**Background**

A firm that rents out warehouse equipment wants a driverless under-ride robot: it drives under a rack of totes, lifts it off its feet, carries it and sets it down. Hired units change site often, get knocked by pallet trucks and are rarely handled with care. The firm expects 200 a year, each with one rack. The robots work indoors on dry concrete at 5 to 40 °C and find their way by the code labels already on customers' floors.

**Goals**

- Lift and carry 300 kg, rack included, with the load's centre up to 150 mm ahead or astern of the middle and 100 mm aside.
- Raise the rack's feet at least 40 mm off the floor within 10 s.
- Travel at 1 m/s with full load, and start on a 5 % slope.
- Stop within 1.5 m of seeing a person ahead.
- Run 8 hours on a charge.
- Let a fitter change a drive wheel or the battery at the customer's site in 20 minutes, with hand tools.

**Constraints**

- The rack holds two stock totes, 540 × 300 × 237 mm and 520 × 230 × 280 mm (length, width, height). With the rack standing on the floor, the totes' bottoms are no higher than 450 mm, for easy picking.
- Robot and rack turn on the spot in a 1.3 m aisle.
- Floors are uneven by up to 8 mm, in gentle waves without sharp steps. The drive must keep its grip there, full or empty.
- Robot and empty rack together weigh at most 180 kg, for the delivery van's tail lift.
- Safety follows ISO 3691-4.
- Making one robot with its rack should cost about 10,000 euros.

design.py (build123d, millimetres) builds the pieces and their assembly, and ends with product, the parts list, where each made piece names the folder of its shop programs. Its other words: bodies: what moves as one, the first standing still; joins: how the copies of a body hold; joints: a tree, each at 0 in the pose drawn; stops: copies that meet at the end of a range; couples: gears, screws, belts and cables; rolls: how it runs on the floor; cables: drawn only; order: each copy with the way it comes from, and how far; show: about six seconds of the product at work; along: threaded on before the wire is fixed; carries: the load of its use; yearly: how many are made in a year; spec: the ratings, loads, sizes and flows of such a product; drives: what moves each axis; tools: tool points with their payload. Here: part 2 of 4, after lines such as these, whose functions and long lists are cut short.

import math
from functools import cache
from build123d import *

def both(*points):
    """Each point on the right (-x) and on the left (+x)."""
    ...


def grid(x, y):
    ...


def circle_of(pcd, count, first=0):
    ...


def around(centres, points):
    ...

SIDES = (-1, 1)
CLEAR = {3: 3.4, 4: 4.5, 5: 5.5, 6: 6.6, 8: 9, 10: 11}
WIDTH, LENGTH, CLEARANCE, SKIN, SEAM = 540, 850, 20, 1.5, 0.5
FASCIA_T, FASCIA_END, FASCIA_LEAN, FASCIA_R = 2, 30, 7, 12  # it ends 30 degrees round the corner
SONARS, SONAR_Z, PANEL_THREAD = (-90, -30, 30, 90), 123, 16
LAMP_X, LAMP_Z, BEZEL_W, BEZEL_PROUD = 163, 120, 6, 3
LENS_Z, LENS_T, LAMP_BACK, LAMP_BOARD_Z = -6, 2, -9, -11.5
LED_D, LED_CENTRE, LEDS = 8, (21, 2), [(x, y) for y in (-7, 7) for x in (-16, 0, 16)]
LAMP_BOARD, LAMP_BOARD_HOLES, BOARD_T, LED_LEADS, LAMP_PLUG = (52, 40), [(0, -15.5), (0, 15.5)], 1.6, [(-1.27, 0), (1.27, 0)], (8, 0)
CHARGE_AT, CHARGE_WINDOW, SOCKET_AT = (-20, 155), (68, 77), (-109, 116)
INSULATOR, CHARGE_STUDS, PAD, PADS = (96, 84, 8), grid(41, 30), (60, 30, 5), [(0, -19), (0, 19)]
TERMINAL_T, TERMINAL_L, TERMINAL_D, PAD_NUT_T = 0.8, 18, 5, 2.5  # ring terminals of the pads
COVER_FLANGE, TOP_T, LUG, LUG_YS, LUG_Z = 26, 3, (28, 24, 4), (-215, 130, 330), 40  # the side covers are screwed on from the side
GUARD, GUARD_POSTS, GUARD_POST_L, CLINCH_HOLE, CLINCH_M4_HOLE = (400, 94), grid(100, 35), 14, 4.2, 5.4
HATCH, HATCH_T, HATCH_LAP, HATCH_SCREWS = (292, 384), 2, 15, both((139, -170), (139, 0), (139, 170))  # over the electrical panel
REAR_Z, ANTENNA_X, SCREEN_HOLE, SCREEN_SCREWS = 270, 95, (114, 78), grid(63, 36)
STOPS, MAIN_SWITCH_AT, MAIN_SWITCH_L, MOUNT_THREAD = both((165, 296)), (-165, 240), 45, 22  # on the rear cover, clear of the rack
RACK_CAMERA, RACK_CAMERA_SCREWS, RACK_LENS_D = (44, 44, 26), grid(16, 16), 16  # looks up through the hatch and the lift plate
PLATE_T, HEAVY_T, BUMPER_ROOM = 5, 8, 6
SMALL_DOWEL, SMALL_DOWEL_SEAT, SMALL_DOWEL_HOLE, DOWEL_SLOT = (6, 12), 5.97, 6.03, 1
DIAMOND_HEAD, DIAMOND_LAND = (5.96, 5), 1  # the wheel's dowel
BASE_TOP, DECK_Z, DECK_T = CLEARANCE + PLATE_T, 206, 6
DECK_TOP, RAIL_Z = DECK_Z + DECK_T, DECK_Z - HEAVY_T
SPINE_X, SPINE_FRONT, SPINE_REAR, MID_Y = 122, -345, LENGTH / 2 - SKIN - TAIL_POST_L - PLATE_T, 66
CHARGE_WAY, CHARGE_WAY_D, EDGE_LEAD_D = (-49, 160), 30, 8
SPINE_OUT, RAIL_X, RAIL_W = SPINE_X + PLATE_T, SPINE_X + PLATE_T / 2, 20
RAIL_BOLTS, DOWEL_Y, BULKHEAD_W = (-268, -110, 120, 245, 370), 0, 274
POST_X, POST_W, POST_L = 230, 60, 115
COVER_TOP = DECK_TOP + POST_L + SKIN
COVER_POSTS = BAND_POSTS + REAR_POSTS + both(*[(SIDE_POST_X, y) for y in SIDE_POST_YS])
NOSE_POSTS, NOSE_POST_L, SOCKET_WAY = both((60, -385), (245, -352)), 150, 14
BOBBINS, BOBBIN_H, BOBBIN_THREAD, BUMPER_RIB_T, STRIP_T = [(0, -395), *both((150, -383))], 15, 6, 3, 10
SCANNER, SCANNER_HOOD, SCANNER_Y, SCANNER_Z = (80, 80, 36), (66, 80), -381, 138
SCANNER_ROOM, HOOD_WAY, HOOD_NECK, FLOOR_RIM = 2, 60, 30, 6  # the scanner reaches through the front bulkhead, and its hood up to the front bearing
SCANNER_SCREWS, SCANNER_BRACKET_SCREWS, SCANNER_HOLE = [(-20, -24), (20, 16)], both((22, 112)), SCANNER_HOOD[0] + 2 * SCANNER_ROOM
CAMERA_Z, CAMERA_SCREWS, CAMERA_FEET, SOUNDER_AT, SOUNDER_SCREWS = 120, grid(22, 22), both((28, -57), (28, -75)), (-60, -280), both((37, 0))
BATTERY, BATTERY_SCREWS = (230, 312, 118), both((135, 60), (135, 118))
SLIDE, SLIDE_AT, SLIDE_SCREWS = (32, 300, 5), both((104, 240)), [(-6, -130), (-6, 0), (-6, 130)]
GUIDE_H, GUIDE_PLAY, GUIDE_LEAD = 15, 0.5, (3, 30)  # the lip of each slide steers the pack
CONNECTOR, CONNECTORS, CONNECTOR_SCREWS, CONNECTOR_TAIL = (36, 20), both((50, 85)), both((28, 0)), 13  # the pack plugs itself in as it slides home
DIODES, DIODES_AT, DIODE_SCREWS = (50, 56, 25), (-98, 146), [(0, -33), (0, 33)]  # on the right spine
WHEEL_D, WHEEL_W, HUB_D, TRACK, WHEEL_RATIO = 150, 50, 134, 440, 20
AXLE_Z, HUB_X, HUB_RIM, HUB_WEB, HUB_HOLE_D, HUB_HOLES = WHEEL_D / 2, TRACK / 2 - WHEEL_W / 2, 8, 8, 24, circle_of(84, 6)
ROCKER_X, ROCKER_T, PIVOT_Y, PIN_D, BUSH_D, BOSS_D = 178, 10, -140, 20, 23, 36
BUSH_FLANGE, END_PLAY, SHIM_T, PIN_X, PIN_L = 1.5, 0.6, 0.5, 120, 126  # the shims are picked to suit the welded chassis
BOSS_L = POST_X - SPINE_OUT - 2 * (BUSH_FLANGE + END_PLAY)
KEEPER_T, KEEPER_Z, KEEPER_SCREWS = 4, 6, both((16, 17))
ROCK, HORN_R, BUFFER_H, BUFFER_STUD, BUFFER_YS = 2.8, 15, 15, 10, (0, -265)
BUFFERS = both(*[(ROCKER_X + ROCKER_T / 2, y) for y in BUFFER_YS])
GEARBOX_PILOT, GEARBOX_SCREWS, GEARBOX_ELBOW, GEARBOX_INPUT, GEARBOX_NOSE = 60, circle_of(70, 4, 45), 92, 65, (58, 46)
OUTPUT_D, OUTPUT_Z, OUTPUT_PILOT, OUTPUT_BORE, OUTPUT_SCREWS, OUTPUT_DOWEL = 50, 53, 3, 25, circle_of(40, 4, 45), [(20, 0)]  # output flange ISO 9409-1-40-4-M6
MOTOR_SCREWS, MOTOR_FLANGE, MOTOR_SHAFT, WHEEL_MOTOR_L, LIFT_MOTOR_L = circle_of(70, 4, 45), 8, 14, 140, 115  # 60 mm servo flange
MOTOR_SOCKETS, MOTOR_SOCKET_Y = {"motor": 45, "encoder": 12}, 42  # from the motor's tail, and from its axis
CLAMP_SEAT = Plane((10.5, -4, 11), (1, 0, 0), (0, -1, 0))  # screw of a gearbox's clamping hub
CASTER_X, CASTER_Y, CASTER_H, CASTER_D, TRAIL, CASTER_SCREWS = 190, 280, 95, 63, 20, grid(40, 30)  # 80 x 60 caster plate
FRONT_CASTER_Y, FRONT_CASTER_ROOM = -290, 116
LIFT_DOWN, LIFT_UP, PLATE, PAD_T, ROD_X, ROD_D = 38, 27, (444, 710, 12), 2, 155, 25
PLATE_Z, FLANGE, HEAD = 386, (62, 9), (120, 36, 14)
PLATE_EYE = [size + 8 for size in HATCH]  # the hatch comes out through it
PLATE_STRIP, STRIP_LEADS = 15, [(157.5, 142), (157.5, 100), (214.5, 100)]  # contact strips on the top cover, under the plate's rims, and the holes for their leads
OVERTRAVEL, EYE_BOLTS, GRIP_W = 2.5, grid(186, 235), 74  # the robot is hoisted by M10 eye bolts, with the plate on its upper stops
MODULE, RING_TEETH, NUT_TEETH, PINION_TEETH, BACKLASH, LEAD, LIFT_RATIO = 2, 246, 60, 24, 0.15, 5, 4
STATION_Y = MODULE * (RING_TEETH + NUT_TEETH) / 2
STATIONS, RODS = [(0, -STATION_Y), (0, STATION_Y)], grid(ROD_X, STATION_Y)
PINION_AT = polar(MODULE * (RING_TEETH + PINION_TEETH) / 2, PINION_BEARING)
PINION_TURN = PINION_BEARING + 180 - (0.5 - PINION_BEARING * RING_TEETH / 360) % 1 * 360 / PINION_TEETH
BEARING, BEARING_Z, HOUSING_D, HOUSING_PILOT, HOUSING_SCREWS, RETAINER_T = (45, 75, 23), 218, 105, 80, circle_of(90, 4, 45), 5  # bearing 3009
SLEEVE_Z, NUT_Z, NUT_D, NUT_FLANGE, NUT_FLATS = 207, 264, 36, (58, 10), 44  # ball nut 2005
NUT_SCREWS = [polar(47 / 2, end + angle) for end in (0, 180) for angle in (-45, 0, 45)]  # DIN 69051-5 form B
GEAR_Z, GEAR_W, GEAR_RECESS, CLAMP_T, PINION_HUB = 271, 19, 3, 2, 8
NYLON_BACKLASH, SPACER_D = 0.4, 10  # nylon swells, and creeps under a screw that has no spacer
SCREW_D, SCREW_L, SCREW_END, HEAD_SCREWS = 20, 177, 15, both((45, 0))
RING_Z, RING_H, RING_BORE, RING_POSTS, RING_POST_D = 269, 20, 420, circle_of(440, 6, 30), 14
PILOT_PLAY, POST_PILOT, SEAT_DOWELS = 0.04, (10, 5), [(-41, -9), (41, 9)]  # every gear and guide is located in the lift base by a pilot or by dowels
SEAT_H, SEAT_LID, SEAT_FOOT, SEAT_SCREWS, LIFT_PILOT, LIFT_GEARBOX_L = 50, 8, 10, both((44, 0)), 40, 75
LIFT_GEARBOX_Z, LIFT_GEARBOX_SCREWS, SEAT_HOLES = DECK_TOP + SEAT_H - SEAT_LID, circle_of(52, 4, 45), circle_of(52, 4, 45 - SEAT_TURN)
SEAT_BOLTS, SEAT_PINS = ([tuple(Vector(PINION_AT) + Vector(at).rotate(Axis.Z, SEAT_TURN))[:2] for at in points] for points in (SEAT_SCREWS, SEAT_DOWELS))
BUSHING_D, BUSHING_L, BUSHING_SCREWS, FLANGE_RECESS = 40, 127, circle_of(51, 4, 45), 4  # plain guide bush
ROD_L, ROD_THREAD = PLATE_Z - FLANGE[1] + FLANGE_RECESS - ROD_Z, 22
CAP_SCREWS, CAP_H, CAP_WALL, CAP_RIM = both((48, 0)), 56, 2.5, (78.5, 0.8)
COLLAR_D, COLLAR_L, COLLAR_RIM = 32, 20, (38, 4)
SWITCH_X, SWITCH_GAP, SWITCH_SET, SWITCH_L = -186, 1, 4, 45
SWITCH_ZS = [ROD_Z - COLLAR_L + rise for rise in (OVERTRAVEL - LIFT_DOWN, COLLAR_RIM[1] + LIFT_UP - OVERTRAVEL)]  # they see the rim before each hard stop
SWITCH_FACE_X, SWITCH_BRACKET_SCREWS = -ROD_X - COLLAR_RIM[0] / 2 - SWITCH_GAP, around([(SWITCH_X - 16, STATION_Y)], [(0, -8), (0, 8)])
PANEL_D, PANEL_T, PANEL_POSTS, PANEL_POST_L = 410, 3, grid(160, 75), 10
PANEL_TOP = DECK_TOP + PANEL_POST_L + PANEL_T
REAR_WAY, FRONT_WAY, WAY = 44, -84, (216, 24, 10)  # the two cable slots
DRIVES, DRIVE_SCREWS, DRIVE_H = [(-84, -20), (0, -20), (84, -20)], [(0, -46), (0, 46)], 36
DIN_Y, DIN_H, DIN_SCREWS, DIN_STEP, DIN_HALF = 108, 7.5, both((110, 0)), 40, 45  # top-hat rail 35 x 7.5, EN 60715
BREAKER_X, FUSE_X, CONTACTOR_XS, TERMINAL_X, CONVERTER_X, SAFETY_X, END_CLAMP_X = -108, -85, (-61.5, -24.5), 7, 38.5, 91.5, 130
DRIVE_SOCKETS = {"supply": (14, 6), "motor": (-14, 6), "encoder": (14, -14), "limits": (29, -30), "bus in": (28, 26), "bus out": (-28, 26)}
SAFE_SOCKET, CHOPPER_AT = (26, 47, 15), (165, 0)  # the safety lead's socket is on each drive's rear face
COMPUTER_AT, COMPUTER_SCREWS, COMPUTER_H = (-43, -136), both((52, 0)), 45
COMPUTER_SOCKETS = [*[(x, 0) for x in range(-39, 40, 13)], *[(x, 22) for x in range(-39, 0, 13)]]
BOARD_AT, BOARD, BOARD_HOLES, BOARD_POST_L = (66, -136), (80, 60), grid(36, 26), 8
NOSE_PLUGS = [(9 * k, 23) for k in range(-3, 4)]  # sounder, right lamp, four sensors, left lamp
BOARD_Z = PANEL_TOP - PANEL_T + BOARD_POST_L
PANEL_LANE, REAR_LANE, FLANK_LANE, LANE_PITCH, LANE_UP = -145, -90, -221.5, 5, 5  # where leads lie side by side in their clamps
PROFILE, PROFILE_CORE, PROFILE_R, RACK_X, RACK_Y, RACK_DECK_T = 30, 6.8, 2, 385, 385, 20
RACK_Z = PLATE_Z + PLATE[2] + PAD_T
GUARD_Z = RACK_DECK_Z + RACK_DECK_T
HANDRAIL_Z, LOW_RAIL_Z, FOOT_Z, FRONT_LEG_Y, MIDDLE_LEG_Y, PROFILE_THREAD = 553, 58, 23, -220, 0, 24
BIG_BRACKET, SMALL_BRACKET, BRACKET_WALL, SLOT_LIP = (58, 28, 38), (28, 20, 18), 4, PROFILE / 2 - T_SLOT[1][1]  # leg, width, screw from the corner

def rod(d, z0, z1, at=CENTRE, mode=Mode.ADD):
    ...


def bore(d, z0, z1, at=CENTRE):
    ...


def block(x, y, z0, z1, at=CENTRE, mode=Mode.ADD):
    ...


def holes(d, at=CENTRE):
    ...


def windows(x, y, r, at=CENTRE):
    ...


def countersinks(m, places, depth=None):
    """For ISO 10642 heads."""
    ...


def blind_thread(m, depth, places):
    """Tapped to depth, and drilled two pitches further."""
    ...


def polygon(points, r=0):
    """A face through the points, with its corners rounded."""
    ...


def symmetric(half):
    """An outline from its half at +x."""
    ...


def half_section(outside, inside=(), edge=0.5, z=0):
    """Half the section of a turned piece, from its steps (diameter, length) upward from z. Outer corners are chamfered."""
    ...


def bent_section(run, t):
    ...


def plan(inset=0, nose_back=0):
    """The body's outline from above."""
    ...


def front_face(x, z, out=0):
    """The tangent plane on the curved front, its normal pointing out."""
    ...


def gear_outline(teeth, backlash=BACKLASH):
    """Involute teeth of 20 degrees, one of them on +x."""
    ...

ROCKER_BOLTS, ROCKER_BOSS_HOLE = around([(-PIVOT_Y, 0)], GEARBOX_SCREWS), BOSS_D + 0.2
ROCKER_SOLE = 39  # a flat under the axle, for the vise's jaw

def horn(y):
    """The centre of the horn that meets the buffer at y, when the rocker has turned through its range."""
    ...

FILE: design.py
def make_rocker():
    """Drawn about its pivot, the wheel toward +x. The front horn lands flat on its buffer."""
    seat, toe, heel = CASTER_H + HEAVY_T - AXLE_Z, FRONT_CASTER_Y - PIVOT_Y - 36, FRONT_CASTER_Y - PIVOT_Y + 47
    (arm, high), (front, front_high) = [horn(y) for y in BUFFER_YS]
    with BuildPart() as rocker:
        with BuildSketch():
            add(polygon([(toe, seat), (heel, seat), (-32, -20), (0, -29), (arm, -44), (arm + 42, 20), (arm + HORN_R, high), (arm - HORN_R, high), (arm - 60, 40), (14, 29), (-10, 29),
                         (-20, 58), (front + HORN_R, front_high), (front - HORN_R, front_high), (toe, seat + 14)]))
            with Locations((arm, 0)):
                Circle(47)
            with Locations((arm, high)):
                Circle(HORN_R)
            with Locations((front, front_high)):
                RectangleRounded(2 * HORN_R, 2 * HORN_R, 2, rotation=ROCK)
            split(bisect_by=Plane.XZ.offset(ROCKER_SOLE), keep=Keep.BOTTOM)
            holes(ROCKER_BOSS_HOLE)
            holes(GEARBOX_PILOT, [(arm, 0)])
            holes(CLEAR[6], ROCKER_BOLTS)
        extrude(amount=ROCKER_T)
    return rocker.part


def make_pivot_boss():
    with BuildPart() as boss:
        revolve(half_section([(BOSS_D, BOSS_L)], [(BUSH_D, BOSS_L)]), Axis.Z)
    return boss.part


PIN_SIZE, KEEPER_SLOT = PIN_D - 0.04, (POST_X + HEAVY_T - PIN_X - 0.2, KEEPER_T + 0.5)


def make_pivot_pin():
    with BuildPart() as pin:
        revolve(half_section([(PIN_SIZE, PIN_L)], edge=1), Axis.Z)
        block(PIN_D, PIN_D, KEEPER_SLOT[0], sum(KEEPER_SLOT), [(KEEPER_Z + PIN_D / 2, 0)], Mode.SUBTRACT)
    return pin.part


def make_keeper():
    """Axle holder after DIN 15058."""
    with BuildPart() as keeper:
        with BuildSketch():
            with Locations((0, KEEPER_Z + 0.2 + 11)):
                RectangleRounded(52, 22, 2)
            holes(CLEAR[6], KEEPER_SCREWS)
        extrude(amount=KEEPER_T)
    return keeper.part


HUB_FACE = ROCKER_X + OUTPUT_Z - HUB_X
HUB_STEPS = [(HUB_D - 2 * HUB_RIM, HUB_FACE - OUTPUT_PILOT), (OUTPUT_D, OUTPUT_PILOT), (OUTPUT_BORE, HUB_WEB), (HUB_D - 2 * HUB_RIM, WHEEL_W - HUB_FACE - HUB_WEB)]


def make_wheel_hub():
    """A cup over the gearbox's nose, so that the tyre runs over the bearings. Its rim is knurled and primed for the tyre."""
    with BuildPart() as hub:
        revolve(half_section([(HUB_D, WHEEL_W)], HUB_STEPS), Axis.Z)
        bore(CLEAR[6], 0, WHEEL_W, OUTPUT_SCREWS)
        bore(SMALL_DOWEL_SEAT, 0, WHEEL_W, OUTPUT_DOWEL)
        bore(HUB_HOLE_D, 0, WHEEL_W, HUB_HOLES)
    return hub.part


def make_tyre():
    with BuildPart() as tyre:
        rod(WHEEL_D, 0.5, WHEEL_W - 0.5)
        fillet(tyre.edges().filter_by(GeomType.CIRCLE), 4)
        bore(HUB_D, 0, WHEEL_W)
    return tyre.part


# ---------------------------------------------------------------- lift

DECK_TAPS = {4: [*around(STATIONS, CAP_SCREWS), *SWITCH_BRACKET_SCREWS], 5: [*COVER_POSTS, *PANEL_POSTS, *around(RODS, BUSHING_SCREWS)],
             6: [*around(STATIONS, HOUSING_SCREWS), *SEAT_BOLTS], 8: BUFFERS}
DECK_BOLTS, DECK_DOWELS, DOWEL_HOLE = both(*[(RAIL_X, y) for y in RAIL_BOLTS]), both((RAIL_X, DOWEL_Y)), 8.2


DECK_BORES = {BUSHING_D: RODS, POST_PILOT[0]: RING_POSTS, SMALL_DOWEL_SEAT: SEAT_PINS}


def make_lift_base():
    """The holes that locate the guides, the ring and the pinion's seat are reamed in one jig."""
    with BuildPart() as base:
        with BuildSketch():
            add(plan(SKIN + SEAM))
            windows(216, 370, 20)
            windows(90, 86, 20, grid(197, 173))
            windows(60, 44, 15, both((182, 366)))
            holes(SCANNER_HOLE, [(0, SCANNER_Y)])
            holes(SOCKET_WAY, NOSE_POSTS)
            holes(HOUSING_PILOT, STATIONS)
            with Locations((0, (SCANNER_Y - STATION_Y) / 2)):
                Rectangle(HOOD_NECK, -SCANNER_Y - STATION_Y, mode=Mode.SUBTRACT)
            holes(SEAT_ROOM + 1, [PINION_AT])
            holes(CLEAR[8], DECK_BOLTS)
            holes(DOWEL_HOLE, DECK_DOWELS)
            for d, at in (*DECK_BORES.items(), *DECK_TAPS.items()):
                holes(d, at)
        extrude(amount=DECK_T)
    return base.part


HOUSING_H, HOUSING_SPIGOT, LOCKNUT_ROOM = BEARING_Z + BEARING[2] - SLEEVE_Z, HOUSING_PILOT - 0.3, 68
HOUSING_FLAT, HOUSING_FLAT_H = -SCANNER_Y - STATION_Y - SCANNER_HOLE / 2, SCANNER_Z + SCANNER_HOOD[1] + SCANNER_ROOM - SLEEVE_Z  # from its axis, and from its foot


def make_bearing_housing():
    """The flat at its foot faces forward, and clears the scanner's hood."""
    pilot = DECK_TOP - SLEEVE_Z
    with BuildPart() as housing:
        revolve(half_section([(HOUSING_SPIGOT, pilot), (HOUSING_D, HOUSING_H - pilot)], [(LOCKNUT_ROOM, BEARING_Z - SLEEVE_Z), (BEARING[1], BEARING[2])]), Axis.Z)
        block(HOUSING_D, HOUSING_D, 0, HOUSING_FLAT_H, [(0, -HOUSING_FLAT - HOUSING_D / 2)], Mode.SUBTRACT)
        bore(CLEAR[6], 0, HOUSING_H, HOUSING_SCREWS)
    return housing.part


def make_bearing_retainer():
    with BuildPart() as ring:
        with BuildSketch():
            Circle(HOUSING_D / 2)
            holes(LOCKNUT_ROOM)
            holes(CLEAR[6], HOUSING_SCREWS)
        extrude(amount=RETAINER_T)
    return ring.part


SLEEVE_L, SLEEVE_THREAD, SLEEVE_RELIEF, SLEEVE_TAPS = NUT_Z - SLEEVE_Z, 8.5, (42.6, 3), 11
SLEEVE_STEPS = [(BEARING[0] + 0.01, HOUSING_H), (53, RETAINER_T), (60, SLEEVE_L - HOUSING_H - RETAINER_T)]
GEAR_BORE, SPACER_HOLE = SCREW_D + 6, SPACER_D + 0.2


def make_nut_sleeve():
    """Carries the ball nut in the bearing; M45 x 1.5 for the locknut."""
    with BuildPart() as sleeve:
        revolve(half_section(SLEEVE_STEPS, [(NUT_D, SLEEVE_L)]), Axis.Z)
        revolve(half_section([(50, SLEEVE_RELIEF[1])], [SLEEVE_RELIEF], 0, SLEEVE_THREAD), Axis.Z, mode=Mode.SUBTRACT)
        blind_thread(6, SLEEVE_TAPS, [(x, y, SLEEVE_L) for x, y in NUT_SCREWS])
    return sleeve.part


def make_nut_gear():
    with BuildPart() as gear:
        extrude(gear_outline(NUT_TEETH, NYLON_BACKLASH), GEAR_W)
        bore(NUT_FLANGE[0], 0, GEAR_RECESS)
        bore(GEAR_BORE, 0, GEAR_W)
        bore(SPACER_HOLE, 0, GEAR_W, NUT_SCREWS)
    return gear.part


def make_clamp_ring():
    with BuildPart() as ring:
        with BuildSketch():
            Circle(33)
            holes(GEAR_BORE)
            holes(CLEAR[6], NUT_SCREWS)
        extrude(amount=CLAMP_T)
    return ring.part


PINION_W, PINION_HUB_D, PINION_KEYWAY = GEAR_W + 1, 28, (5, MOTOR_SHAFT / 2 + 2.3)  # keyway after DIN 6885


def make_pinion():
    with BuildPart() as pinion:
        extrude(Pos(0, 0, PINION_HUB) * gear_outline(PINION_TEETH), PINION_W)
        rod(PINION_HUB_D, 0, PINION_HUB)
        bore(MOTOR_SHAFT, 0, PINION_HUB + PINION_W)
        block(PINION_KEYWAY[1], PINION_KEYWAY[0], 0, PINION_HUB + PINION_W, [(PINION_KEYWAY[1] / 2, 0)], Mode.SUBTRACT)
    return pinion.part


SEAT_D, SEAT_ROOM = 72, 62


def seat_slot():
    """For the second dowel. It points at the first, and takes up the scatter of their distance."""
    x, y = SEAT_DOWELS[1]
    with BuildSketch() as slot:
        with Locations((x, y)):
            SlotCenterToCenter(DOWEL_SLOT, SMALL_DOWEL_HOLE, rotation=math.degrees(math.atan2(y, x)))
    return slot.sketch


def make_gearbox_seat():
    slot = seat_slot()
    with BuildPart() as seat:
        with BuildSketch() as foot:
            SlotOverall(116, 30)
            Circle(SEAT_D / 2)
            fillet(foot.vertices().filter_by(lambda v: 20 < abs(v.X) < 40 and abs(v.Y) > 1), 9)
            holes(CLEAR[6], SEAT_SCREWS)
            holes(SMALL_DOWEL_HOLE, SEAT_DOWELS[:1])
            add(slot, mode=Mode.SUBTRACT)
        extrude(amount=SEAT_FOOT)
        rod(SEAT_D, 0, SEAT_H)
        bore(SEAT_ROOM, 0, SEAT_H - SEAT_LID)
        bore(LIFT_PILOT, 0, SEAT_H)
        bore(CLEAR[5], 0, SEAT_H, SEAT_HOLES)
    return seat.part


RING_POST_END, RING_POST_THREAD, POST_WASHER_T = (POST_PILOT[0] - PILOT_PLAY, POST_PILOT[1]), 15, 3
RING_POST_L = RING_Z - DECK_TOP + 2 * POST_PILOT[1]


def tapped_bar(steps, m, depth, edge):
    with BuildPart() as bar:
        revolve(half_section(steps, edge=edge), Axis.Z)
        blind_thread(m, depth, [Plane.XY.offset(sum(length for _, length in steps)), -Plane.XY])
    return bar.part


def make_ring_post():
    return tapped_bar([RING_POST_END, (RING_POST_D, RING_Z - DECK_TOP), RING_POST_END], 6, RING_POST_THREAD, 0.5)


def make_guide_rod():
    return tapped_bar([(ROD_D, ROD_L)], 10, ROD_THREAD, 1)


ROD_SEAT = ROD_D + 0.05


def make_rod_flange():
    with BuildPart() as flange:
        revolve(half_section([FLANGE], [(ROD_SEAT, FLANGE_RECESS), (CLEAR[10], FLANGE[1] - FLANGE_RECESS)]), Axis.Z)
    return flange.part


COLLAR_RECESS, COLLAR_BORE = 14, 18


def make_stop_collar():
    """Upper hard stop. The limit switches see only its rim."""
    with BuildPart() as collar:
        revolve(half_section([COLLAR_RIM, (COLLAR_D, COLLAR_L - COLLAR_RIM[1])], [(COLLAR_BORE, COLLAR_RECESS), (CLEAR[10], COLLAR_L - COLLAR_RECESS)]), Axis.Z)
    return collar.part


def make_screw_head():
    """Stands on the ball screw's shoulder; a cross screw keeps the ball screw from turning."""
    length, width, height = HEAD
    with BuildPart() as head:
        with BuildSketch():
            RectangleRounded(length, width, 12)
            holes(SCREW_END)
            holes(8, HEAD_SCREWS)
        extrude(amount=height)
        with Locations((0, 0, height / 2)):
            Cylinder(5 / 2, width, rotation=(90, 0, 0), mode=Mode.SUBTRACT)
        countersinks(5, [Plane((0, -width / 2, height / 2), z_dir=(0, -1, 0))], width / 2)
    return head.part


def make_dust_cap():
    """Its flats clear the scanner's hood, and its rim closes the gap under the bearing's housing."""
    with BuildPart() as cap:
        with BuildSketch():
            Circle(HOUSING_PILOT / 2 + 2)
            Rectangle(HOUSING_D, 2 * HOUSING_FLAT, mode=Mode.INTERSECT)
            SlotOverall(108, 14)
            holes(CLEAR[4], CAP_SCREWS)
        extrude(amount=-CAP_WALL)
        with BuildSketch():
            Circle(CAP_RIM[0] / 2)
            holes(CAP_RIM[0] - CAP_WALL)
        extrude(amount=CAP_RIM[1])
        fillet(cap.edges(Select.LAST).filter_by(GeomType.CIRCLE).group_by(Axis.Z)[0], 0.65)
        for wall, mode in ((0, Mode.ADD), (CAP_WALL, Mode.SUBTRACT)):
            with BuildSketch():
                Circle(SCREW_D / 2 + 6 - wall)
            extrude(amount=wall - CAP_H, taper=1, mode=mode)
    return cap.part


PLATE_SCREWS, PLATE_WELLS = {10: RODS, 8: around(STATIONS, HEAD_SCREWS)}, {10: (20, 6), 8: (16, 5)}


def make_lift_plate():
    """Its screws float in their holes. They are tightened last, with the lift down, so that rods and ball screws keep the places that their guides give them."""
    length, width, thickness = PLATE
    with BuildPart() as plate:
        with BuildSketch():
            RectangleRounded(length, width, 20)
            windows(*PLATE_EYE, 16)
            holes(10, EYE_BOLTS)
        extrude(amount=thickness)
        for m, at in PLATE_SCREWS.items():
            with Locations(*[(x, y, thickness) for x, y in at]):
                CounterBoreHole(CLEAR[m] / 2, PLATE_WELLS[m][0] / 2, PLATE_WELLS[m][1])
    return plate.part


def make_grip_strip():
    with BuildPart() as strip:
        with BuildSketch():
            RectangleRounded(PLATE[0] - 24, GRIP_W, 8)
            holes(24, both((ROD_X, 0)))
            holes(20, HEAD_SCREWS)
        extrude(amount=PAD_T)
    return strip.part


# ---------------------------------------------------------------- brackets and panel

def bracket(run, t, width, openings):
    """A bent strip: its section lies in XY. Openings are (diameter, x, y, z, the axis)."""
    with BuildPart() as strip:
        extrude(bent_section(run, t), width / 2, both=True)
        for d, x, y, z, axis in openings:
            with Locations(Plane((x, y, z), z_dir=axis.direction)):
                Cylinder(d / 2, 3 * t, mode=Mode.SUBTRACT)
    return strip.part


BRACKET_T, SWITCH_T = 3, 2
SCANNER_REACH, SWITCH_DROP, CAMERA_UP = SPINE_FRONT - PLATE_T - SCANNER_Y, DECK_Z - SWITCH_ZS[0] + 14, CAMERA_Z - BASE_TOP
SCANNER_RUN = (0, -39), 90, [39 - 2 * BRACKET_T, (90, 2 * BRACKET_T), SCANNER_REACH + 31 - 2 * BRACKET_T]
SWITCH_RUN = (25, 0), 180, [25 - 2 * SWITCH_T, (90, 2 * SWITCH_T), SWITCH_DROP - 2 * SWITCH_T]
CAMERA_RUN = (-84, 0), 0, [40, (90, 2 * BRACKET_T), CAMERA_UP - 3 * BRACKET_T, (-90, BRACKET_T), 67]


def make_scanner_bracket():
    return bracket(SCANNER_RUN, BRACKET_T, 64, [*[(CLEAR[5], 0, z - SCANNER_Z, x, Axis.X) for x, z in SCANNER_BRACKET_SCREWS],
                                                *[(CLEAR[3], y - SCANNER_REACH, 0, x, Axis.Y) for x, y in SCANNER_SCREWS]])


def make_switch_bracket():
    """The switches are set in its slots."""
    angle = bracket(SWITCH_RUN, SWITCH_T, 28, [(CLEAR[4], SWITCH_X - x, 0, y - STATION_Y, Axis.Y) for x, y in SWITCH_BRACKET_SCREWS])
    with BuildPart() as holder:
        add(angle)
        with BuildSketch(Plane.YZ):
            with Locations(*[(z - DECK_Z, 0) for z in SWITCH_ZS]):
                SlotCenterToCenter(SWITCH_SET, 12.3)
        extrude(amount=SWITCH_T, mode=Mode.SUBTRACT)
    return holder.part


def make_camera_bracket():
    return bracket(CAMERA_RUN, BRACKET_T, 80, [(20, 0, CAMERA_UP, 0, Axis.Y), *[(CLEAR[4], y, CAMERA_UP, x, Axis.Y) for x, y in CAMERA_SCREWS],
                                              *[(CLEAR[4], y, 0, x, Axis.Y) for x, y in CAMERA_FEET]])


def guide_lip():
    """From above; it tapers at both ends, so that one slide serves both sides."""
    face, back, end, (lead, lead_l) = BATTERY[0] / 2 + GUIDE_PLAY - SLIDE_AT[1][0], SLIDE[0] / 2, SLIDE[1] / 2, GUIDE_LEAD
    return polygon([(face, lead_l - end), (face + lead, -end), (back, -end), (back, end), (face + lead, end), (face, end - lead_l)])


def make_battery_slide():
    with BuildPart() as slide:
        block(*SLIDE[:2], 0, SLIDE[2])
        extrude(guide_lip(), GUIDE_H)
        countersinks(4, [(x, y, SLIDE[2]) for x, y in SLIDE_SCREWS])
    return slide.part

PANEL_NUTS = [*around([*DRIVES, CHOPPER_AT], DRIVE_SCREWS), *around([COMPUTER_AT], COMPUTER_SCREWS), *around([(0, DIN_Y)], DIN_SCREWS)]


def make_panel():
    with BuildPart() as panel:
        with BuildSketch():
            Circle(PANEL_D / 2)
            windows(*WAY, [(0, REAR_WAY), (0, FRONT_WAY)])
            holes(CLEAR[5], PANEL_POSTS)
            holes(CLINCH_M4_HOLE, PANEL_NUTS)
            holes(CLINCH_HOLE, around([BOARD_AT], BOARD_HOLES))
        extrude(amount=PANEL_T)
    return panel.part


def make_interface_board():
    with BuildPart() as board:
        with BuildSketch():
            Rectangle(*BOARD)
            holes(3.2, BOARD_HOLES)
        extrude(amount=BOARD_T)
    return board.part


# ---------------------------------------------------------------- bought units

def make_motor_case(length):
    """Servo motor: flange, stator, brake and encoder, with its power and encoder sockets toward +y."""
    with BuildPart() as case:
        with BuildSketch():
            RectangleRounded(60, 60, 3)
            holes(CLEAR[5], MOTOR_SCREWS)
        extrude(amount=-MOTOR_FLANGE)
        for z0, z1, size in ((-MOTOR_FLANGE, 57 - length, 60), (57 - length, 25 - length, 58), (25 - length, -length, 54)):
            with BuildSketch(Plane.XY.offset(z0)):
                Rectangle(size, size)
                windows(24, 24, 6, grid(31, 31))
            extrude(amount=z1 - z0, dir=(0, 0, 1))
        rod(50, 0, 3)
        for z in MOTOR_SOCKETS.values():
            block(16, 16, z - 8 - length, z + 8 - length, [(0, MOTOR_SOCKET_Y - 8)])
        bore(MOTOR_SHAFT + 0.1, -MOTOR_FLANGE - 4, 3)
        bore(30.4, 59.8 - length, -MOTOR_FLANGE - 3.8)
    return case.part


def make_motor_rotor(length):
    with BuildPart() as rotor:
        revolve(half_section([(30, length - 64 - MOTOR_FLANGE), (MOTOR_SHAFT, MOTOR_FLANGE + 34)], z=60 - length), Axis.Z)
    return rotor.part


def motor_adapter(length):
    """A gearbox's motor side: pilot, tapped holes, room for the clamping hub, and the hole for its key."""
    for d, depth in ((50.05, 3.5), (35, 18), (22.1, 35.5), (13, length)):
        bore(d, 0, depth)
    bore(5, 0, 12, MOTOR_SCREWS)
    with Locations(CLAMP_SEAT):
        bore(8, 0, 30)


ELBOW = Plane((-GEARBOX_INPUT, 0, -GEARBOX_ELBOW), (0, 1, 0), (1, 0, 0))


OUTPUT_L, OUTPUT_THREAD = 14, 11


def make_wheel_gearbox():
    """Right-angle planetary wheel gearbox, size 80: the output along +z, the motor toward -x. Its nose holds two taper roller bearings."""
    nose, reach = GEARBOX_NOSE
    with BuildPart() as case:
        revolve(half_section([(80, GEARBOX_ELBOW - 30), (GEARBOX_PILOT - 0.03, ROCKER_T), (nose, reach - ROCKER_T)], z=30 - GEARBOX_ELBOW), Axis.Z)
        with Locations(ELBOW):
            block(60, 60, 0, GEARBOX_INPUT + 30)
            motor_adapter(GEARBOX_INPUT)
        bore(25.1, -GEARBOX_ELBOW - 14, reach)
        bore(56.4, -40.2, -19.8)
        bore(OUTPUT_D + 0.1, OUTPUT_Z - OUTPUT_L - 0.2, reach)
        bore(6, -14, 0, GEARBOX_SCREWS)
    return case.part


def make_wheel_axle():
    """The wheel gearbox's planet carrier and output flange."""
    with BuildPart() as axle:
        revolve(half_section([(25, GEARBOX_ELBOW - 27), (56, 20), (25, 20 + OUTPUT_Z - OUTPUT_L), (OUTPUT_D - 0.02, OUTPUT_L)], z=-GEARBOX_ELBOW - 13), Axis.Z)
        bore(OUTPUT_BORE, OUTPUT_Z - 4, OUTPUT_Z)
        bore(6, OUTPUT_Z - OUTPUT_THREAD, OUTPUT_Z, OUTPUT_SCREWS)
        bore(SMALL_DOWEL[0], OUTPUT_Z - DIAMOND_HEAD[1] - 1, OUTPUT_Z, OUTPUT_DOWEL)  # 6 H7
    return axle.part


def make_gearbox_input(length):
    """Clamping hub and sun shaft; z = 0 is the motor's flange."""
    with BuildPart() as hub:
        revolve(half_section([(34, 12), (22, 18), (12, length - 35)], [(MOTOR_SHAFT, 26), (0, length - 31)], 0, 5), Axis.Z)
        block(17, 1, 5, 24, [(12, 0)], Mode.SUBTRACT)
        with Locations(CLAMP_SEAT):
            bore(7.5, 0, 20)
            bore(CLEAR[4], CLAMP_SEAT.origin.Y, 0)
            bore(4, -20, 0)
    return hub.part


def make_lift_gearbox():
    """Planetary gearbox, size 60."""
    with BuildPart() as case:
        revolve(half_section([(60, 50), (LIFT_PILOT - 0.03, 3)], z=-50), Axis.Z)
        block(60, 60, -LIFT_GEARBOX_L, -50)
        with Locations((0, 0, -LIFT_GEARBOX_L)):
            motor_adapter(LIFT_GEARBOX_L - 30)
        bore(40.4, -30.2, -15.8)
        bore(17.1, -20, 3)
        bore(5, -12, 0, LIFT_GEARBOX_SCREWS)
    return case.part


PINION_KEY, PINION_KEY_Z, LIFT_SHAFT_D = (5, 20), 11, MOTOR_SHAFT - 0.01
PINION_KEY_X = LIFT_SHAFT_D / 2 - 0.1 * PINION_KEY[0]


def make_lift_shaft():
    """The lift gearbox's planet carrier and output shaft, with its keyway on +x and a tapped centre."""
    (width, length), top = PINION_KEY, SEAT_LID + PINION_HUB + PINION_W - 1
    with BuildPart() as shaft:
        revolve(half_section([(40, 14), (17, 16 + SEAT_LID), (LIFT_SHAFT_D, top - SEAT_LID)], z=-30), Axis.Z)
        block(width, width, PINION_KEY_Z, PINION_KEY_Z + length, [(PINION_KEY_X, 0)], Mode.SUBTRACT)
        bore(5, top - 15, top)
        bore(12.6, -30, -19)
    return shaft.part


def make_key(width, length):
    with BuildPart() as key:
        block(width, width, 0, length)
    return key.part


def make_bush():
    with BuildPart() as bush:
        revolve(half_section([(BUSH_D + 0.05, 15), (30, BUSH_FLANGE)], [(PIN_D + 0.02, 15 + BUSH_FLANGE)], 0.3, -15), Axis.Z)
    return bush.part


def make_caster_top():
    with BuildPart() as top:
        with BuildSketch():
            RectangleRounded(100, 80, 9)
            holes(CLEAR[8], CASTER_SCREWS)
        extrude(amount=-5)
        rod(40, -12, -5)
        rod(52, -16, -12)
    return top.part


def make_caster_fork():
    axle = CASTER_D / 2 - CASTER_H
    with BuildPart() as fork:
        with BuildSketch(Plane.YZ):
            add(polygon([(-22, -18), (24, -18), (TRAIL + 11, axle), (TRAIL - 11, axle - 2)]))
            with Locations((TRAIL, axle)):
                Circle(12)
        extrude(amount=23, both=True)
        block(37, 100, -CASTER_H, 0, mode=Mode.SUBTRACT)
        rod(68, -20, -5.1)
        bore(40.1, -12, 0)
        bore(52.1, -16.1, -11.9)
        with Locations((0, TRAIL, axle)):
            Cylinder(6, 52, rotation=(0, 90, 0))
    return fork.part


def make_caster_wheel():
    with BuildPart() as wheel:
        Cylinder(CASTER_D / 2, 36.6)
        fillet(wheel.edges().filter_by(GeomType.CIRCLE), 4)
        Hole(6.03)
    return wheel.part


def make_buffer():
    with BuildPart() as buffer:
        rod(30, 0, BUFFER_H)
        rod(8, -BUFFER_STUD, 0)
    return buffer.part


def make_bobbin():
    with BuildPart() as bobbin:
        rod(20, 0, BOBBIN_H)
        bore(6, 0, BOBBIN_THREAD)
        bore(6, BOBBIN_H - BOBBIN_THREAD, BOBBIN_H)
    return bobbin.part


def make_ring_inner():
    with BuildPart() as ring:
        revolve(half_section([(459.8, 7), (465.8, 8), (459.8, RING_H - 15)], [(RING_BORE, RING_H)], 0), Axis.Z)
        bore(CLEAR[6], 0, RING_H, RING_POSTS)
        bore(POST_PILOT[0], 0, POST_PILOT[1] + 1, RING_POSTS)
    return ring.part


def make_ring_gear():
    lift = GEAR_Z - RING_Z
    with BuildPart() as ring:
        extrude(gear_outline(RING_TEETH), RING_H)
        bore(460, 0, RING_H)
        bore(466, 6.9 - lift, 15.1 - lift)
    return ring.part


def make_bearing_inner():
    with BuildPart() as ring:
        revolve(half_section([(55, 8), (58, 7), (55, 8)], [(BEARING[0], BEARING[2])], 0.7), Axis.Z)
    return ring.part


def make_bearing_outer():
    with BuildPart() as ring:
        revolve(half_section([BEARING[1:]], [(66, 1.5), (55.1, 6.45), (58.1, 7.1), (55.1, 6.45), (66, 1.5)], 0.7), Axis.Z)
    return ring.part


def make_locknut():
    with BuildPart() as nut:
        revolve(half_section([(65, 9), (55, 1)], [(BEARING[0], 10)]), Axis.Z)
        with PolarLocations(32.5, 4):
            Box(5, 6, 20, mode=Mode.SUBTRACT)
    return nut.part


def make_ball_nut():
    with BuildPart() as nut:
        revolve(half_section([(NUT_D - 0.03, 41), (NUT_FLANGE[0] - 0.1, NUT_FLANGE[1])], [(SCREW_D + 0.06, 41 + NUT_FLANGE[1])], z=-41), Axis.Z)
        block(NUT_FLANGE[0], NUT_FLATS, -41, NUT_FLANGE[1], mode=Mode.INTERSECT)
        bore(CLEAR[6], 0, NUT_FLANGE[1], NUT_SCREWS)
    return nut.part


def make_ball_screw():
    with BuildPart() as screw:
        revolve(half_section([(SCREW_D, SCREW_L), (SCREW_END - 0.02, HEAD[2] - 1)], z=-SCREW_L), Axis.Z)
        with Locations((0, 0, HEAD[2] / 2)):
            Cylinder(5.2 / 2, SCREW_D, rotation=(90, 0, 0), mode=Mode.SUBTRACT)
    return screw.part


def make_linear_bushing():
    """Bronze with graphite plugs, which bears the moment of a load that lies aside. Its pilot goes through the lift base."""
    with BuildPart() as bushing:
        with BuildSketch():
            RectangleRounded(50, 50, 5)
        extrude(amount=8)
        rod(BUSHING_D, 0, BUSHING_L)
        rod(BUSHING_D - PILOT_PLAY, -DECK_T, 0)
        bore(ROD_D + 0.08, -DECK_T, BUSHING_L)
        with Locations(*[(x, y, 8) for x, y in BUSHING_SCREWS]):
            CounterBoreHole(CLEAR[5] / 2, 4.5, 5)
    return bushing.part


def make_panel_part(head, height, thread, threaded, tail):
    """Sensor, button, socket or antenna: a head on the panel's face (z = 0), a threaded barrel and a plain tail behind."""
    with BuildPart() as part:
        revolve(half_section([(thread - 4, tail), (thread, threaded), (head, height)], z=-threaded - tail), Axis.Z)
    return part.part


def make_socket():
    with BuildPart() as socket:
        revolve(half_section([(PANEL_THREAD, 13), (20, 3)], [(0, 6), (12, 10)], 0.3, -13), Axis.Z)
    return socket.part


def make_mushroom():
    with BuildPart() as knob:
        rod(40, 0, 12)
        fillet(knob.edges().sort_by(Axis.Z)[-1], 6)
        rod(18, -6, 0)
    return knob.part


def make_limit_switch():
    with BuildPart() as switch:
        revolve(half_section([(10, SWITCH_L - 35), (12, 35)], z=-SWITCH_L), Axis.Z)
    return switch.part


def make_scanner():
    with BuildPart() as scanner:
        with BuildSketch():
            RectangleRounded(*SCANNER[:2], 4)
        extrude(amount=SCANNER[2])
        rod(SCANNER_HOOD[0], 0, SCANNER_HOOD[1])
        fillet(scanner.edges().sort_by(Axis.Z)[-1], 4)
        bore(3, 0, 7, SCANNER_SCREWS)
    return scanner.part


def make_rack_camera():
    """z = 0 is the hatch's underside."""
    with BuildPart() as camera:
        block(*RACK_CAMERA[:2], -RACK_CAMERA[2], 0)
        rod(RACK_LENS_D, 0, HATCH_T)
        bore(3, -7, 0, RACK_CAMERA_SCREWS)
    return camera.part


def make_main_switch():
    """Its contact block behind the cover, and its threaded neck, which reaches out through the cover's face (z = 0)."""
    with BuildPart() as switch:
        revolve(half_section([(44, MAIN_SWITCH_L), (MOUNT_THREAD, SKIN + 10)], z=-SKIN - MAIN_SWITCH_L), Axis.Z)
    return switch.part


def make_switch_handle():
    """Screws onto the neck, and has an eye for a padlock."""
    with BuildPart() as handle:
        revolve(half_section([(48, 14)], [(MOUNT_THREAD, 11), (0, 3)], 1), Axis.Z)
        block(10, 44, 14, 25)
        with Locations((0, 12, 19.5)):
            Cylinder(3, 10, rotation=(0, 90, 0), mode=Mode.SUBTRACT)
    return handle.part


def make_camera():
    with BuildPart() as camera:
        block(60, 60, -45, 0)
        rod(56, -57, -45)
        bore(24, -57, -50)
        rod(14, 0, 12)
        bore(4, -7, 0, CAMERA_SCREWS)
    return camera.part


def make_flanged_box(flange, body, height, screws):
    with BuildPart() as box:
        block(*flange, 0, 3)
        block(*body, 0, height)
        bore(CLEAR[4], 0, 3, screws)
    return box.part


def make_servo_drive():
    case = make_flanged_box((76, 100), (76, 82), DRIVE_H - 6, DRIVE_SCREWS)
    with BuildPart() as drive:
        add(case)
        block(16, 12, 0, DRIVE_H, DRIVE_SOCKETS.values())
        block(14, 12, SAFE_SOCKET[2] - 11, SAFE_SOCKET[2] + 11, [(SAFE_SOCKET[0], SAFE_SOCKET[1] - 6)])
    return drive.part


def make_computer():
    case = make_flanged_box((114, 72), (92, 72), COMPUTER_H, COMPUTER_SCREWS)
    with BuildPart() as computer:
        add(case)
        block(92, 3, COMPUTER_H - 8, COMPUTER_H, [(0, y) for y in (-30, -24, -18, 18, 24, 30)], Mode.SUBTRACT)
        block(11, 12, 0, COMPUTER_H + 3, COMPUTER_SOCKETS)
    return computer.part


def make_sounder():
    with BuildPart() as sounder:
        with BuildSketch():
            SlotOverall(88, 14)
            holes(CLEAR[4], SOUNDER_SCREWS)
        extrude(amount=3)
        rod(60, 0, 25)
        bore(44, 0, 4)
    return sounder.part


def make_din_rail():
    with BuildPart() as rail:
        with BuildSketch(Plane.YZ):
            add(polygon(symmetric([(13.5, 0), (13.5, DIN_H - 1), (17.5, DIN_H - 1), (17.5, DIN_H), (12.5, DIN_H), (12.5, 1)])))
        extrude(amount=END_CLAMP_X + 6, both=True)
        bore(CLEAR[4], 0, 1, DIN_SCREWS)
    return rail.part


def make_din_module(width, height, half=DIN_HALF, step=DIN_STEP):
    """z = 0 lies on the rail, and two catches hook under it; the terminals are in the two steps."""
    with BuildPart() as module:
        with BuildSketch(Plane.YZ):
            add(polygon(symmetric([(17.5, 0), (17.5, -1), (16.9, -1), (16.9, -1.5), (18, -4), (half, -4), (half, step), (22.5, step), (22.5, height)])))
        extrude(amount=width / 2, both=True)
    return module.part


def make_battery():
    """The pack, with its screwed end plate and handle at y = 0 and its two plugs at the far end."""
    width, length, height = BATTERY
    with BuildPart() as pack:
        block(width, length, 0, height, [(0, -length / 2)])
        block(width + 58, 2, 0, height, [(0, 1)])
        block(130, 20, height / 2 - 5, height / 2 + 5, [(0, 10)])
        block(110, 12, 0, height, [(0, 8)], Mode.SUBTRACT)
        with Locations(*[(x, -length - 5, z - BASE_TOP - SLIDE[2]) for x, z in CONNECTORS]):
            Box(CONNECTOR[0], 10, CONNECTOR[1])
        with Locations(*[(x, 1, z - BASE_TOP - SLIDE[2]) for x, z in BATTERY_SCREWS]):
            Cylinder(CLEAR[5] / 2, 2, rotation=(90, 0, 0), mode=Mode.SUBTRACT)
    return pack.part


def make_connector():
    """Drawer connector: its shroud leads the pack's plug in, and its contacts float."""
    length, width = CONNECTOR
    floor = SPINE_REAR - BATTERY[1] - 10 - MID_Y
    with BuildPart() as socket:
        block(length + 30, width + 8, 0, 3)
        block(length + 8, width + 8, 0, floor + 9)
        block(length + 2, width + 2, floor, floor + 9, mode=Mode.SUBTRACT)
        chamfer(socket.faces().sort_by(Axis.Z)[-1].inner_wires()[0].edges(), 2)
        block(length, width, -CONNECTOR_TAIL, 0)
        bore(CLEAR[4], 0, 3, CONNECTOR_SCREWS)
    return socket.part


def make_screen():
    with BuildPart() as screen:
        with BuildSketch():
            RectangleRounded(136, 92, 4)
            holes(CLEAR[3], SCREEN_SCREWS)
        extrude(amount=4)
        block(SCREEN_HOLE[0] - 2, SCREEN_HOLE[1] - 2, -30, 0)
        block(95, 54, 3, 4, mode=Mode.SUBTRACT)
    return screen.part


def make_safety_edge(length, height, depth, studs=(), bevel=None):
    with BuildPart() as edge:
        block(length, height, 0, depth)
        fillet(edge.edges().filter_by(Axis.X).group_by(Axis.Z)[-1], 0.4 * height)
        if bevel:
            with BuildSketch(Plane.XZ):
                add(polygon(symmetric([(length / 2, 0), (length / 2, depth - bevel[1]), (length / 2 - bevel[0], depth)])))
            extrude(amount=height, both=True, mode=Mode.INTERSECT)
        if studs:
            rod(5, -8, 0, studs)
    return edge.part


def make_plate_strip(length, width, r):
    """Contact strip in a closed frame, round an opening of that size."""
    with BuildPart() as strip:
        with BuildSketch():
            RectangleRounded(length + 2 * PLATE_STRIP, width + 2 * PLATE_STRIP, r + PLATE_STRIP)
            windows(length, width, r)
        extrude(amount=PLATE_STRIP)
    return strip.part


def make_grommet(length, width, r, sheet):
    """Lines a hole in a sheet that lies on z = 0."""
    with BuildPart() as grommet:
        for grow, z0, z1, mode in ((0, 0, sheet, Mode.ADD), (1, -1.5, 0, Mode.ADD), (1, sheet, sheet + 1.5, Mode.ADD), (-1.5, -1.5, sheet + 1.5, Mode.SUBTRACT)):
            with BuildSketch(Plane.XY.offset(z0)):
                RectangleRounded(length + 2 * grow, width + 2 * grow, r + grow) if width > 2 * r else Circle(r + grow)
            extrude(amount=z1 - z0, mode=mode)
    return grommet.part


def make_cable_clamp():
    with BuildPart() as clamp:
        block(26, 12, 0, 2 * LANE_UP)
        block(4 * LANE_PITCH, 12, LANE_UP - 2.5, LANE_UP + 2.5, mode=Mode.SUBTRACT)
    return clamp.part


def make_ring_terminal():
    with BuildPart() as terminal:
        with BuildSketch():
            Circle(5)
            with Locations((-TERMINAL_L / 2, 0)):
                Rectangle(TERMINAL_L, TERMINAL_D)
            holes(5.3)
        extrude(amount=TERMINAL_T)
        with Locations((4 - TERMINAL_L, 0, TERMINAL_D / 2 + 0.1)):
            Cylinder(TERMINAL_D / 2, 8, rotation=(0, 90, 0))
    return terminal.part


def make_led():
    with BuildPart() as led:
        rod(LED_D, 0, 11)
        fillet(led.edges().sort_by(Axis.Z)[-1], LED_D / 2 - 0.1)
        rod(LED_D + 1, 0, 1.8)
        rod(0.6, -3, 0, LED_LEADS)
    return led.part


# ---------------------------------------------------------------- standard parts

def hexagon(across, z0, z1, mode=Mode.ADD):
    extrude(Pos(0, 0, z0) * polygon(circle_of(across / math.cos(math.pi / 6), 6)), z1 - z0, mode=mode)


KEY_SIZE = {3: 2.5, 4: 3, 5: 4, 6: 5, 8: 6, 10: 8}


def make_cap_screw(m, length):
    head = {3: 5.5, 4: 7, 5: 8.5, 6: 10, 8: 13, 10: 16}[m]
    with BuildPart() as screw:
        revolve(half_section([(m, length), (head, m)], edge=0.1 * m, z=-length), Axis.Z)
        hexagon(KEY_SIZE[m], 0.45 * m, m, Mode.SUBTRACT)
    return screw.part


def make_button_screw(m, length):
    head, height = {3: 5.7, 4: 7.6, 5: 9.5, 6: 10.5, 8: 14, 10: 17.5}[m], 0.55 * m
    with BuildPart() as screw:
        with BuildSketch(Plane.XZ):
            with BuildLine():
                Polyline((0.4 * m, height), (0, height), (0, -length), (m / 2, -length), (m / 2, 0), (head / 2, 0), (head / 2, 0.08 * m))
                RadiusArc((head / 2, 0.08 * m), (0.4 * m, height), -1.1 * m)
            make_face()
        revolve(axis=Axis.Z)
        hexagon(0.62 * m, 0.2 * m, height, Mode.SUBTRACT)
    return screw.part


def make_hex_screw(m, length, across, height):
    with BuildPart() as screw:
        hexagon(across, 0, height)
        rod(m, -length, 0)
    return screw.part


def make_countersunk_screw(m, length):
    with BuildPart() as screw:
        revolve(Plane.XZ * polygon([(0, -length), (m / 2, -length), (m / 2, -0.62 * m), (1.12 * m, 0), (0, 0)]), Axis.Z)
        hexagon(0.62 * m, -0.44 * m, 0, Mode.SUBTRACT)
    return screw.part


def make_tapping_screw(d, length):
    with BuildPart() as screw:
        revolve(Plane.XZ * polygon([(0, -length), (0.1 * d, -length), (d / 2, 0.8 * d - length), (d / 2, 0), (0.95 * d, 0), (0.95 * d, 0.48 * d), (0.63 * d, 0.83 * d), (0, 0.83 * d)]), Axis.Z)
        block(d, 0.2 * d, 0.4 * d, d, mode=Mode.SUBTRACT)
        block(0.2 * d, d, 0.4 * d, d, mode=Mode.SUBTRACT)
    return screw.part


def make_nut(m, across, height):
    with BuildPart() as nut:
        hexagon(across, 0, height)
        bore(m, 0, height)
    return nut.part


def make_dowel(d, length):
    with BuildPart() as dowel:
        revolve(half_section([(d, length)]), Axis.Z)
    return dowel.part


def make_diamond_dowel():
    """Its shank is pressed into the wheel's hub. Its head, below z = 0, slips into the gearbox's flange and is relieved along x, so that it only clocks the wheel."""
    (d, length), land = DIAMOND_HEAD, DIAMOND_LAND / 2
    with BuildPart() as dowel:
        revolve(half_section([DIAMOND_HEAD], z=-length), Axis.Z)
        with BuildSketch():
            add(polygon(symmetric([(land, -d / 2), (land + d / 2 * math.tan(math.radians(30)), 0), (land, d / 2)])))
        extrude(amount=-length, mode=Mode.INTERSECT)
        revolve(half_section([(SMALL_DOWEL[0], HUB_WEB)]), Axis.Z)
    return dowel.part


STANDOFF_STUD = 6


def make_standoff(length):
    with BuildPart() as post:
        hexagon(8, 0, length)
        rod(5, -STANDOFF_STUD, 0)
        bore(5, length - min(11, length - 2), length)
    return post.part


def make_round(steps, inside=(), z=0):
    """Studs, washers, spacers and clinch parts."""
    with BuildPart() as part:
        revolve(half_section(steps, inside, 0, z), Axis.Z)
    return part.part


# ---------------------------------------------------------------- places

UP, DOWN, AHEAD, ASTERN, RIGHT, LEFT = (0, 0, 1), (0, 0, -1), (0, -1, 0), (0, 1, 0), (-1, 0, 0), (1, 0, 0)


def place(origin, z_dir, x_dir=None):
    return Plane(origin, x_dir or ((0, 1, 0) if z_dir[0] else (1, 0, 0)), z_dir).location


def standing(points, z, way=UP):
    return [place((x, y, z), way) for x, y in points]


def on(places, points, z=0, flip=False):
    """Places at points of other places; flipped, they point the other way."""
    return [at * Pos(x, y, z) * Rot(180 * flip, 0, 0) for at in places for x, y in points]


def lengthwise(x, thickness, y=0, z=0):
    """A plate drawn in y and z, on each side, with its inner face at x."""
    return [place((x if side > 0 else -x - thickness, y, z), LEFT) for side in SIDES]


def outward(x, y, z):
    return [place((side * x, y, z), (side, 0, 0)) for side in SIDES]


def in_corner(origin, a, b):
    return place(origin, tuple(Vector(a).cross(Vector(b))), a)


AXLES = outward(ROCKER_X, 0, AXLE_Z)
HUBS = outward(HUB_X, 0, AXLE_Z)
MOTOR_X = ROCKER_X - GEARBOX_ELBOW
WHEEL_MOTORS = [place((side * MOTOR_X, -GEARBOX_INPUT, AXLE_Z), ASTERN, RIGHT) for side in SIDES]
LIFT_MOTOR = Pos(*PINION_AT, LIFT_GEARBOX_Z - LIFT_GEARBOX_L) * Rot(0, 0, 90)
INPUTS = [*[axle * ELBOW.location for axle in AXLES], Pos(*PINION_AT, LIFT_GEARBOX_Z - LIFT_GEARBOX_L)]
LIFT_SHAFT = Pos(*PINION_AT, LIFT_GEARBOX_Z) * Rot(0, 0, PINION_TURN)
LAMPS = [front_face(side * LAMP_X, LAMP_Z).location for side in SIDES]
LAMP_BOARDS = [lamp * Pos(side * LED_CENTRE[0], LED_CENTRE[1], LAMP_BOARD_Z - BOARD_T) for side, lamp in zip(SIDES, LAMPS)]
CHARGER = place((-WIDTH / 2 + SKIN + INSULATOR[2], *CHARGE_AT), RIGHT)
DIODE_BOX = place((-SPINE_OUT, *DIODES_AT), RIGHT, AHEAD)
TAIL, MAIN_SWITCH = [place((x, LENGTH / 2, z), ASTERN, RIGHT) for x, z in ((0, 0), MAIN_SWITCH_AT)]
SWITCHES = [place((SWITCH_X, STATION_Y, z), LEFT) for z in SWITCH_ZS]
HEADS = [place((x, y, PLATE_Z - HEAD[2]), UP, (-math.copysign(1, y), 0, 0)) for x, y in STATIONS]
PIVOTS = outward(SPINE_OUT, PIVOT_Y, AXLE_Z)
HANDS = ((1, "right", -1), (2, "left", 1))
DIN_TOP, GEAR_GUARD_Z = PANEL_TOP + DIN_H, COVER_TOP + TOP_T - GUARD_POST_L - SKIN
HALF = PROFILE / 2
LEG_JOINTS = [(FRONT_LEG_Y, 1), (MIDDLE_LEG_Y, -1), (MIDDLE_LEG_Y, 1), (RACK_Y, -1)]
BIG_BRACKETS = [*[((x, y + way * HALF, RACK_Z), (0, way, 0), DOWN) for x in (-RACK_X, RACK_X) for y, way in LEG_JOINTS],
                *[((x, y + way * HALF, LOW_RAIL_Z + PROFILE), (0, way, 0), UP) for x in (-RACK_X, RACK_X) for y, way in LEG_JOINTS]]
BAR_BRACKETS = [((side * (RACK_X - HALF), way * (STATION_Y + HALF), RACK_Z + HALF), (-side, 0, 0), (0, way, 0)) for side in SIDES for way in SIDES]
SMALL_BRACKETS = [*BAR_BRACKETS, *[((side * RACK_X, way * (RACK_Y - HALF), z), (0, -way, 0), rise) for z, rise in ((GUARD_Z + PROFILE, UP), (HANDRAIL_Z, DOWN)) for side in SIDES for way in SIDES]]
RACK_FEET = both((RACK_X, FRONT_LEG_Y), (RACK_X, RACK_Y))
BRACKETS = [*[(BIG_BRACKET, *corner) for corner in BIG_BRACKETS], *[(SMALL_BRACKET, *corner) for corner in SMALL_BRACKETS]]
FIXINGS = [Plane(Vector(origin) + Vector(along) * size[2], Vector(a).cross(Vector(b)), normal) for size, origin, a, b in BRACKETS for along, normal in ((a, b), (b, a))]


# ---------------------------------------------------------------- cables

BEND = 3.2  # radius, in diameters


def cable(d, colour, *corners, to=None):
    """A cable through its corners. With to, it hangs free from the last corner to a plug on a moving body."""
    points = [Vector(corner) for corner in corners]
    ways = [(b - a).normalized() for a, b in zip(points, points[1:])]
    stations = [("frame", points[0], ways[0])]
    for point, before, after in zip(points[1:], ways, ways[1:]):
        tangent = BEND * d * math.tan(math.radians(before.get_angle(after)) / 2)
        stations += [("frame", point - before * tangent, before), ("frame", point + after * tangent, after)]
    stations += [("frame", points[-1], ways[-1]), *([to] if to else [])]
    apart = [stations[0], *[b for a, b in zip(stations, stations[1:]) if (Vector(b[1]) - a[1]).length > 0.5]]
    return {"d": d, "finish": f"{colour} rubber", "through": [[body, [round(v, 2) for v in at], [round(v, 4) for v in way]] for body, at, way in apart]}


def arch(start, end, top):
    """Up from one socket, across at a height, and down."""
    return [start, (*start[:2], top), (*end[:2], top), end]


STEP_Z, DIN_FRONT, DIN_BACK = DIN_TOP + DIN_STEP, DIN_Y - DIN_HALF, DIN_Y + DIN_HALF
FRONT_STEP, BACK_STEP = DIN_FRONT + 11, DIN_BACK - 11
BATTERY_PLUG_Y, BATTERY_PLUG_Z, MAIN_WAY = MID_Y + PLATE_T - CONNECTOR_TAIL, CONNECTORS[0][1], REAR_WAY - 6
PANEL_LEVEL, DECK_LEVEL = PANEL_TOP + LANE_UP, DECK_TOP + LANE_UP
MOTOR_WAY, SIGNAL_WAY, LOFT, UNDER_DECK, BULKHEAD_Y = FRONT_WAY + 5, FRONT_WAY - 7, 316, 198, SPINE_FRONT - PLATE_T / 2
FIRST, SECOND = CONTACTOR_XS
SWITCH_BACK, STOP_BACK, BUTTON_BACK = LENGTH / 2 - SKIN - MAIN_SWITCH_L, LENGTH / 2 - 40, 24 - WIDTH / 2
SCANNER_BACK, SCANNER_PLUG_X, SCANNER_PLUG_Z = SCANNER_Y + SCANNER[1] / 2, 22, 157
DIODE_FACE, DIODE_END = -SPINE_OUT - DIODES[2], DIODES_AT[0] + DIODES[0] / 2
DIODE_PLUG_Y, CHARGE_LANE = DIODE_END - 10, CHARGE_WAY[0] + 5


def drive_socket(k, name):
    return *around([DRIVES[k]], [DRIVE_SOCKETS[name]])[0], PANEL_TOP + DRIVE_H


def computer_socket(k):
    return *around([COMPUTER_AT], [COMPUTER_SOCKETS[k]])[0], PANEL_TOP + COMPUTER_H + 3


def board_plug(at):
    return *around([BOARD_AT], [at])[0], BOARD_Z + BOARD_T


def down_the_slot(socket, d, way, z):
    return arch(socket, (socket[0], way, z), socket[2] + BEND * d + 2)


def motor_plug(motor, length, name):
    return (motor * Pos(0, MOTOR_SOCKET_Y, MOTOR_SOCKETS[name] - length)).position


def motor_cables(name, d, colour, lift_lane):
    """From each drive to its motor. The wheels' cables hang free from the panel to the rocker."""
    lift = motor_plug(LIFT_MOTOR, LIFT_MOTOR_L, name)
    return [*[cable(d, colour, *down_the_slot(drive_socket(2 * k - 2, name), d, MOTOR_WAY, PANEL_TOP - 8), to=(f"{hand} rocker", motor_plug(WHEEL_MOTORS[k - 1], WHEEL_MOTOR_L, name), DOWN)) for k, hand, _ in HANDS],
            cable(d, colour, *down_the_slot(drive_socket(1, name), d, MOTOR_WAY, 75), (lift_lane, lift.Y, lift.Z), lift)]


def nose_lane(k):
    return 5 * k - 14


def to_nose(k):
    """From the interface board along the lift base's underside to the front."""
    return [*down_the_slot(board_plug(NOSE_PLUGS[k]), 3, SIGNAL_WAY + 3, UNDER_DECK), (nose_lane(k), -200, UNDER_DECK), (nose_lane(k), -262, 142)]

def sonar_cable(k, x, window_x):
    face = front_face(x, SONAR_Z, FASCIA_T)
    return cable(3, "grey", *to_nose(k), (nose_lane(k), -305, 130), (window_x, BULKHEAD_Y + 20, SONAR_Z), (window_x, BULKHEAD_Y - 14, SONAR_Z), face.offset(-36).origin, face.offset(-22).origin)


def lamp_leads(k, side, board):
    start, *way, end = map(Vector, [*to_nose(k), (nose_lane(k), -300, 146), (side * 95, BULKHEAD_Y + 22, 146), (side * 95, BULKHEAD_Y - 16, 146),
                                    (board * Pos(*LAMP_PLUG, -20)).position, (board * Pos(*LAMP_PLUG)).position])
    return [cable(1.6, colour, start + (pin, 0, 0), *[corner + (pin, 0, pin) for corner in way], end + front_face(side * LAMP_X, 0).x_dir * pin) for colour, pin in (("red", -1), ("black", 1))]


def flank_lane(k):
    return FLANK_LANE + LANE_PITCH * (1.5 - k)
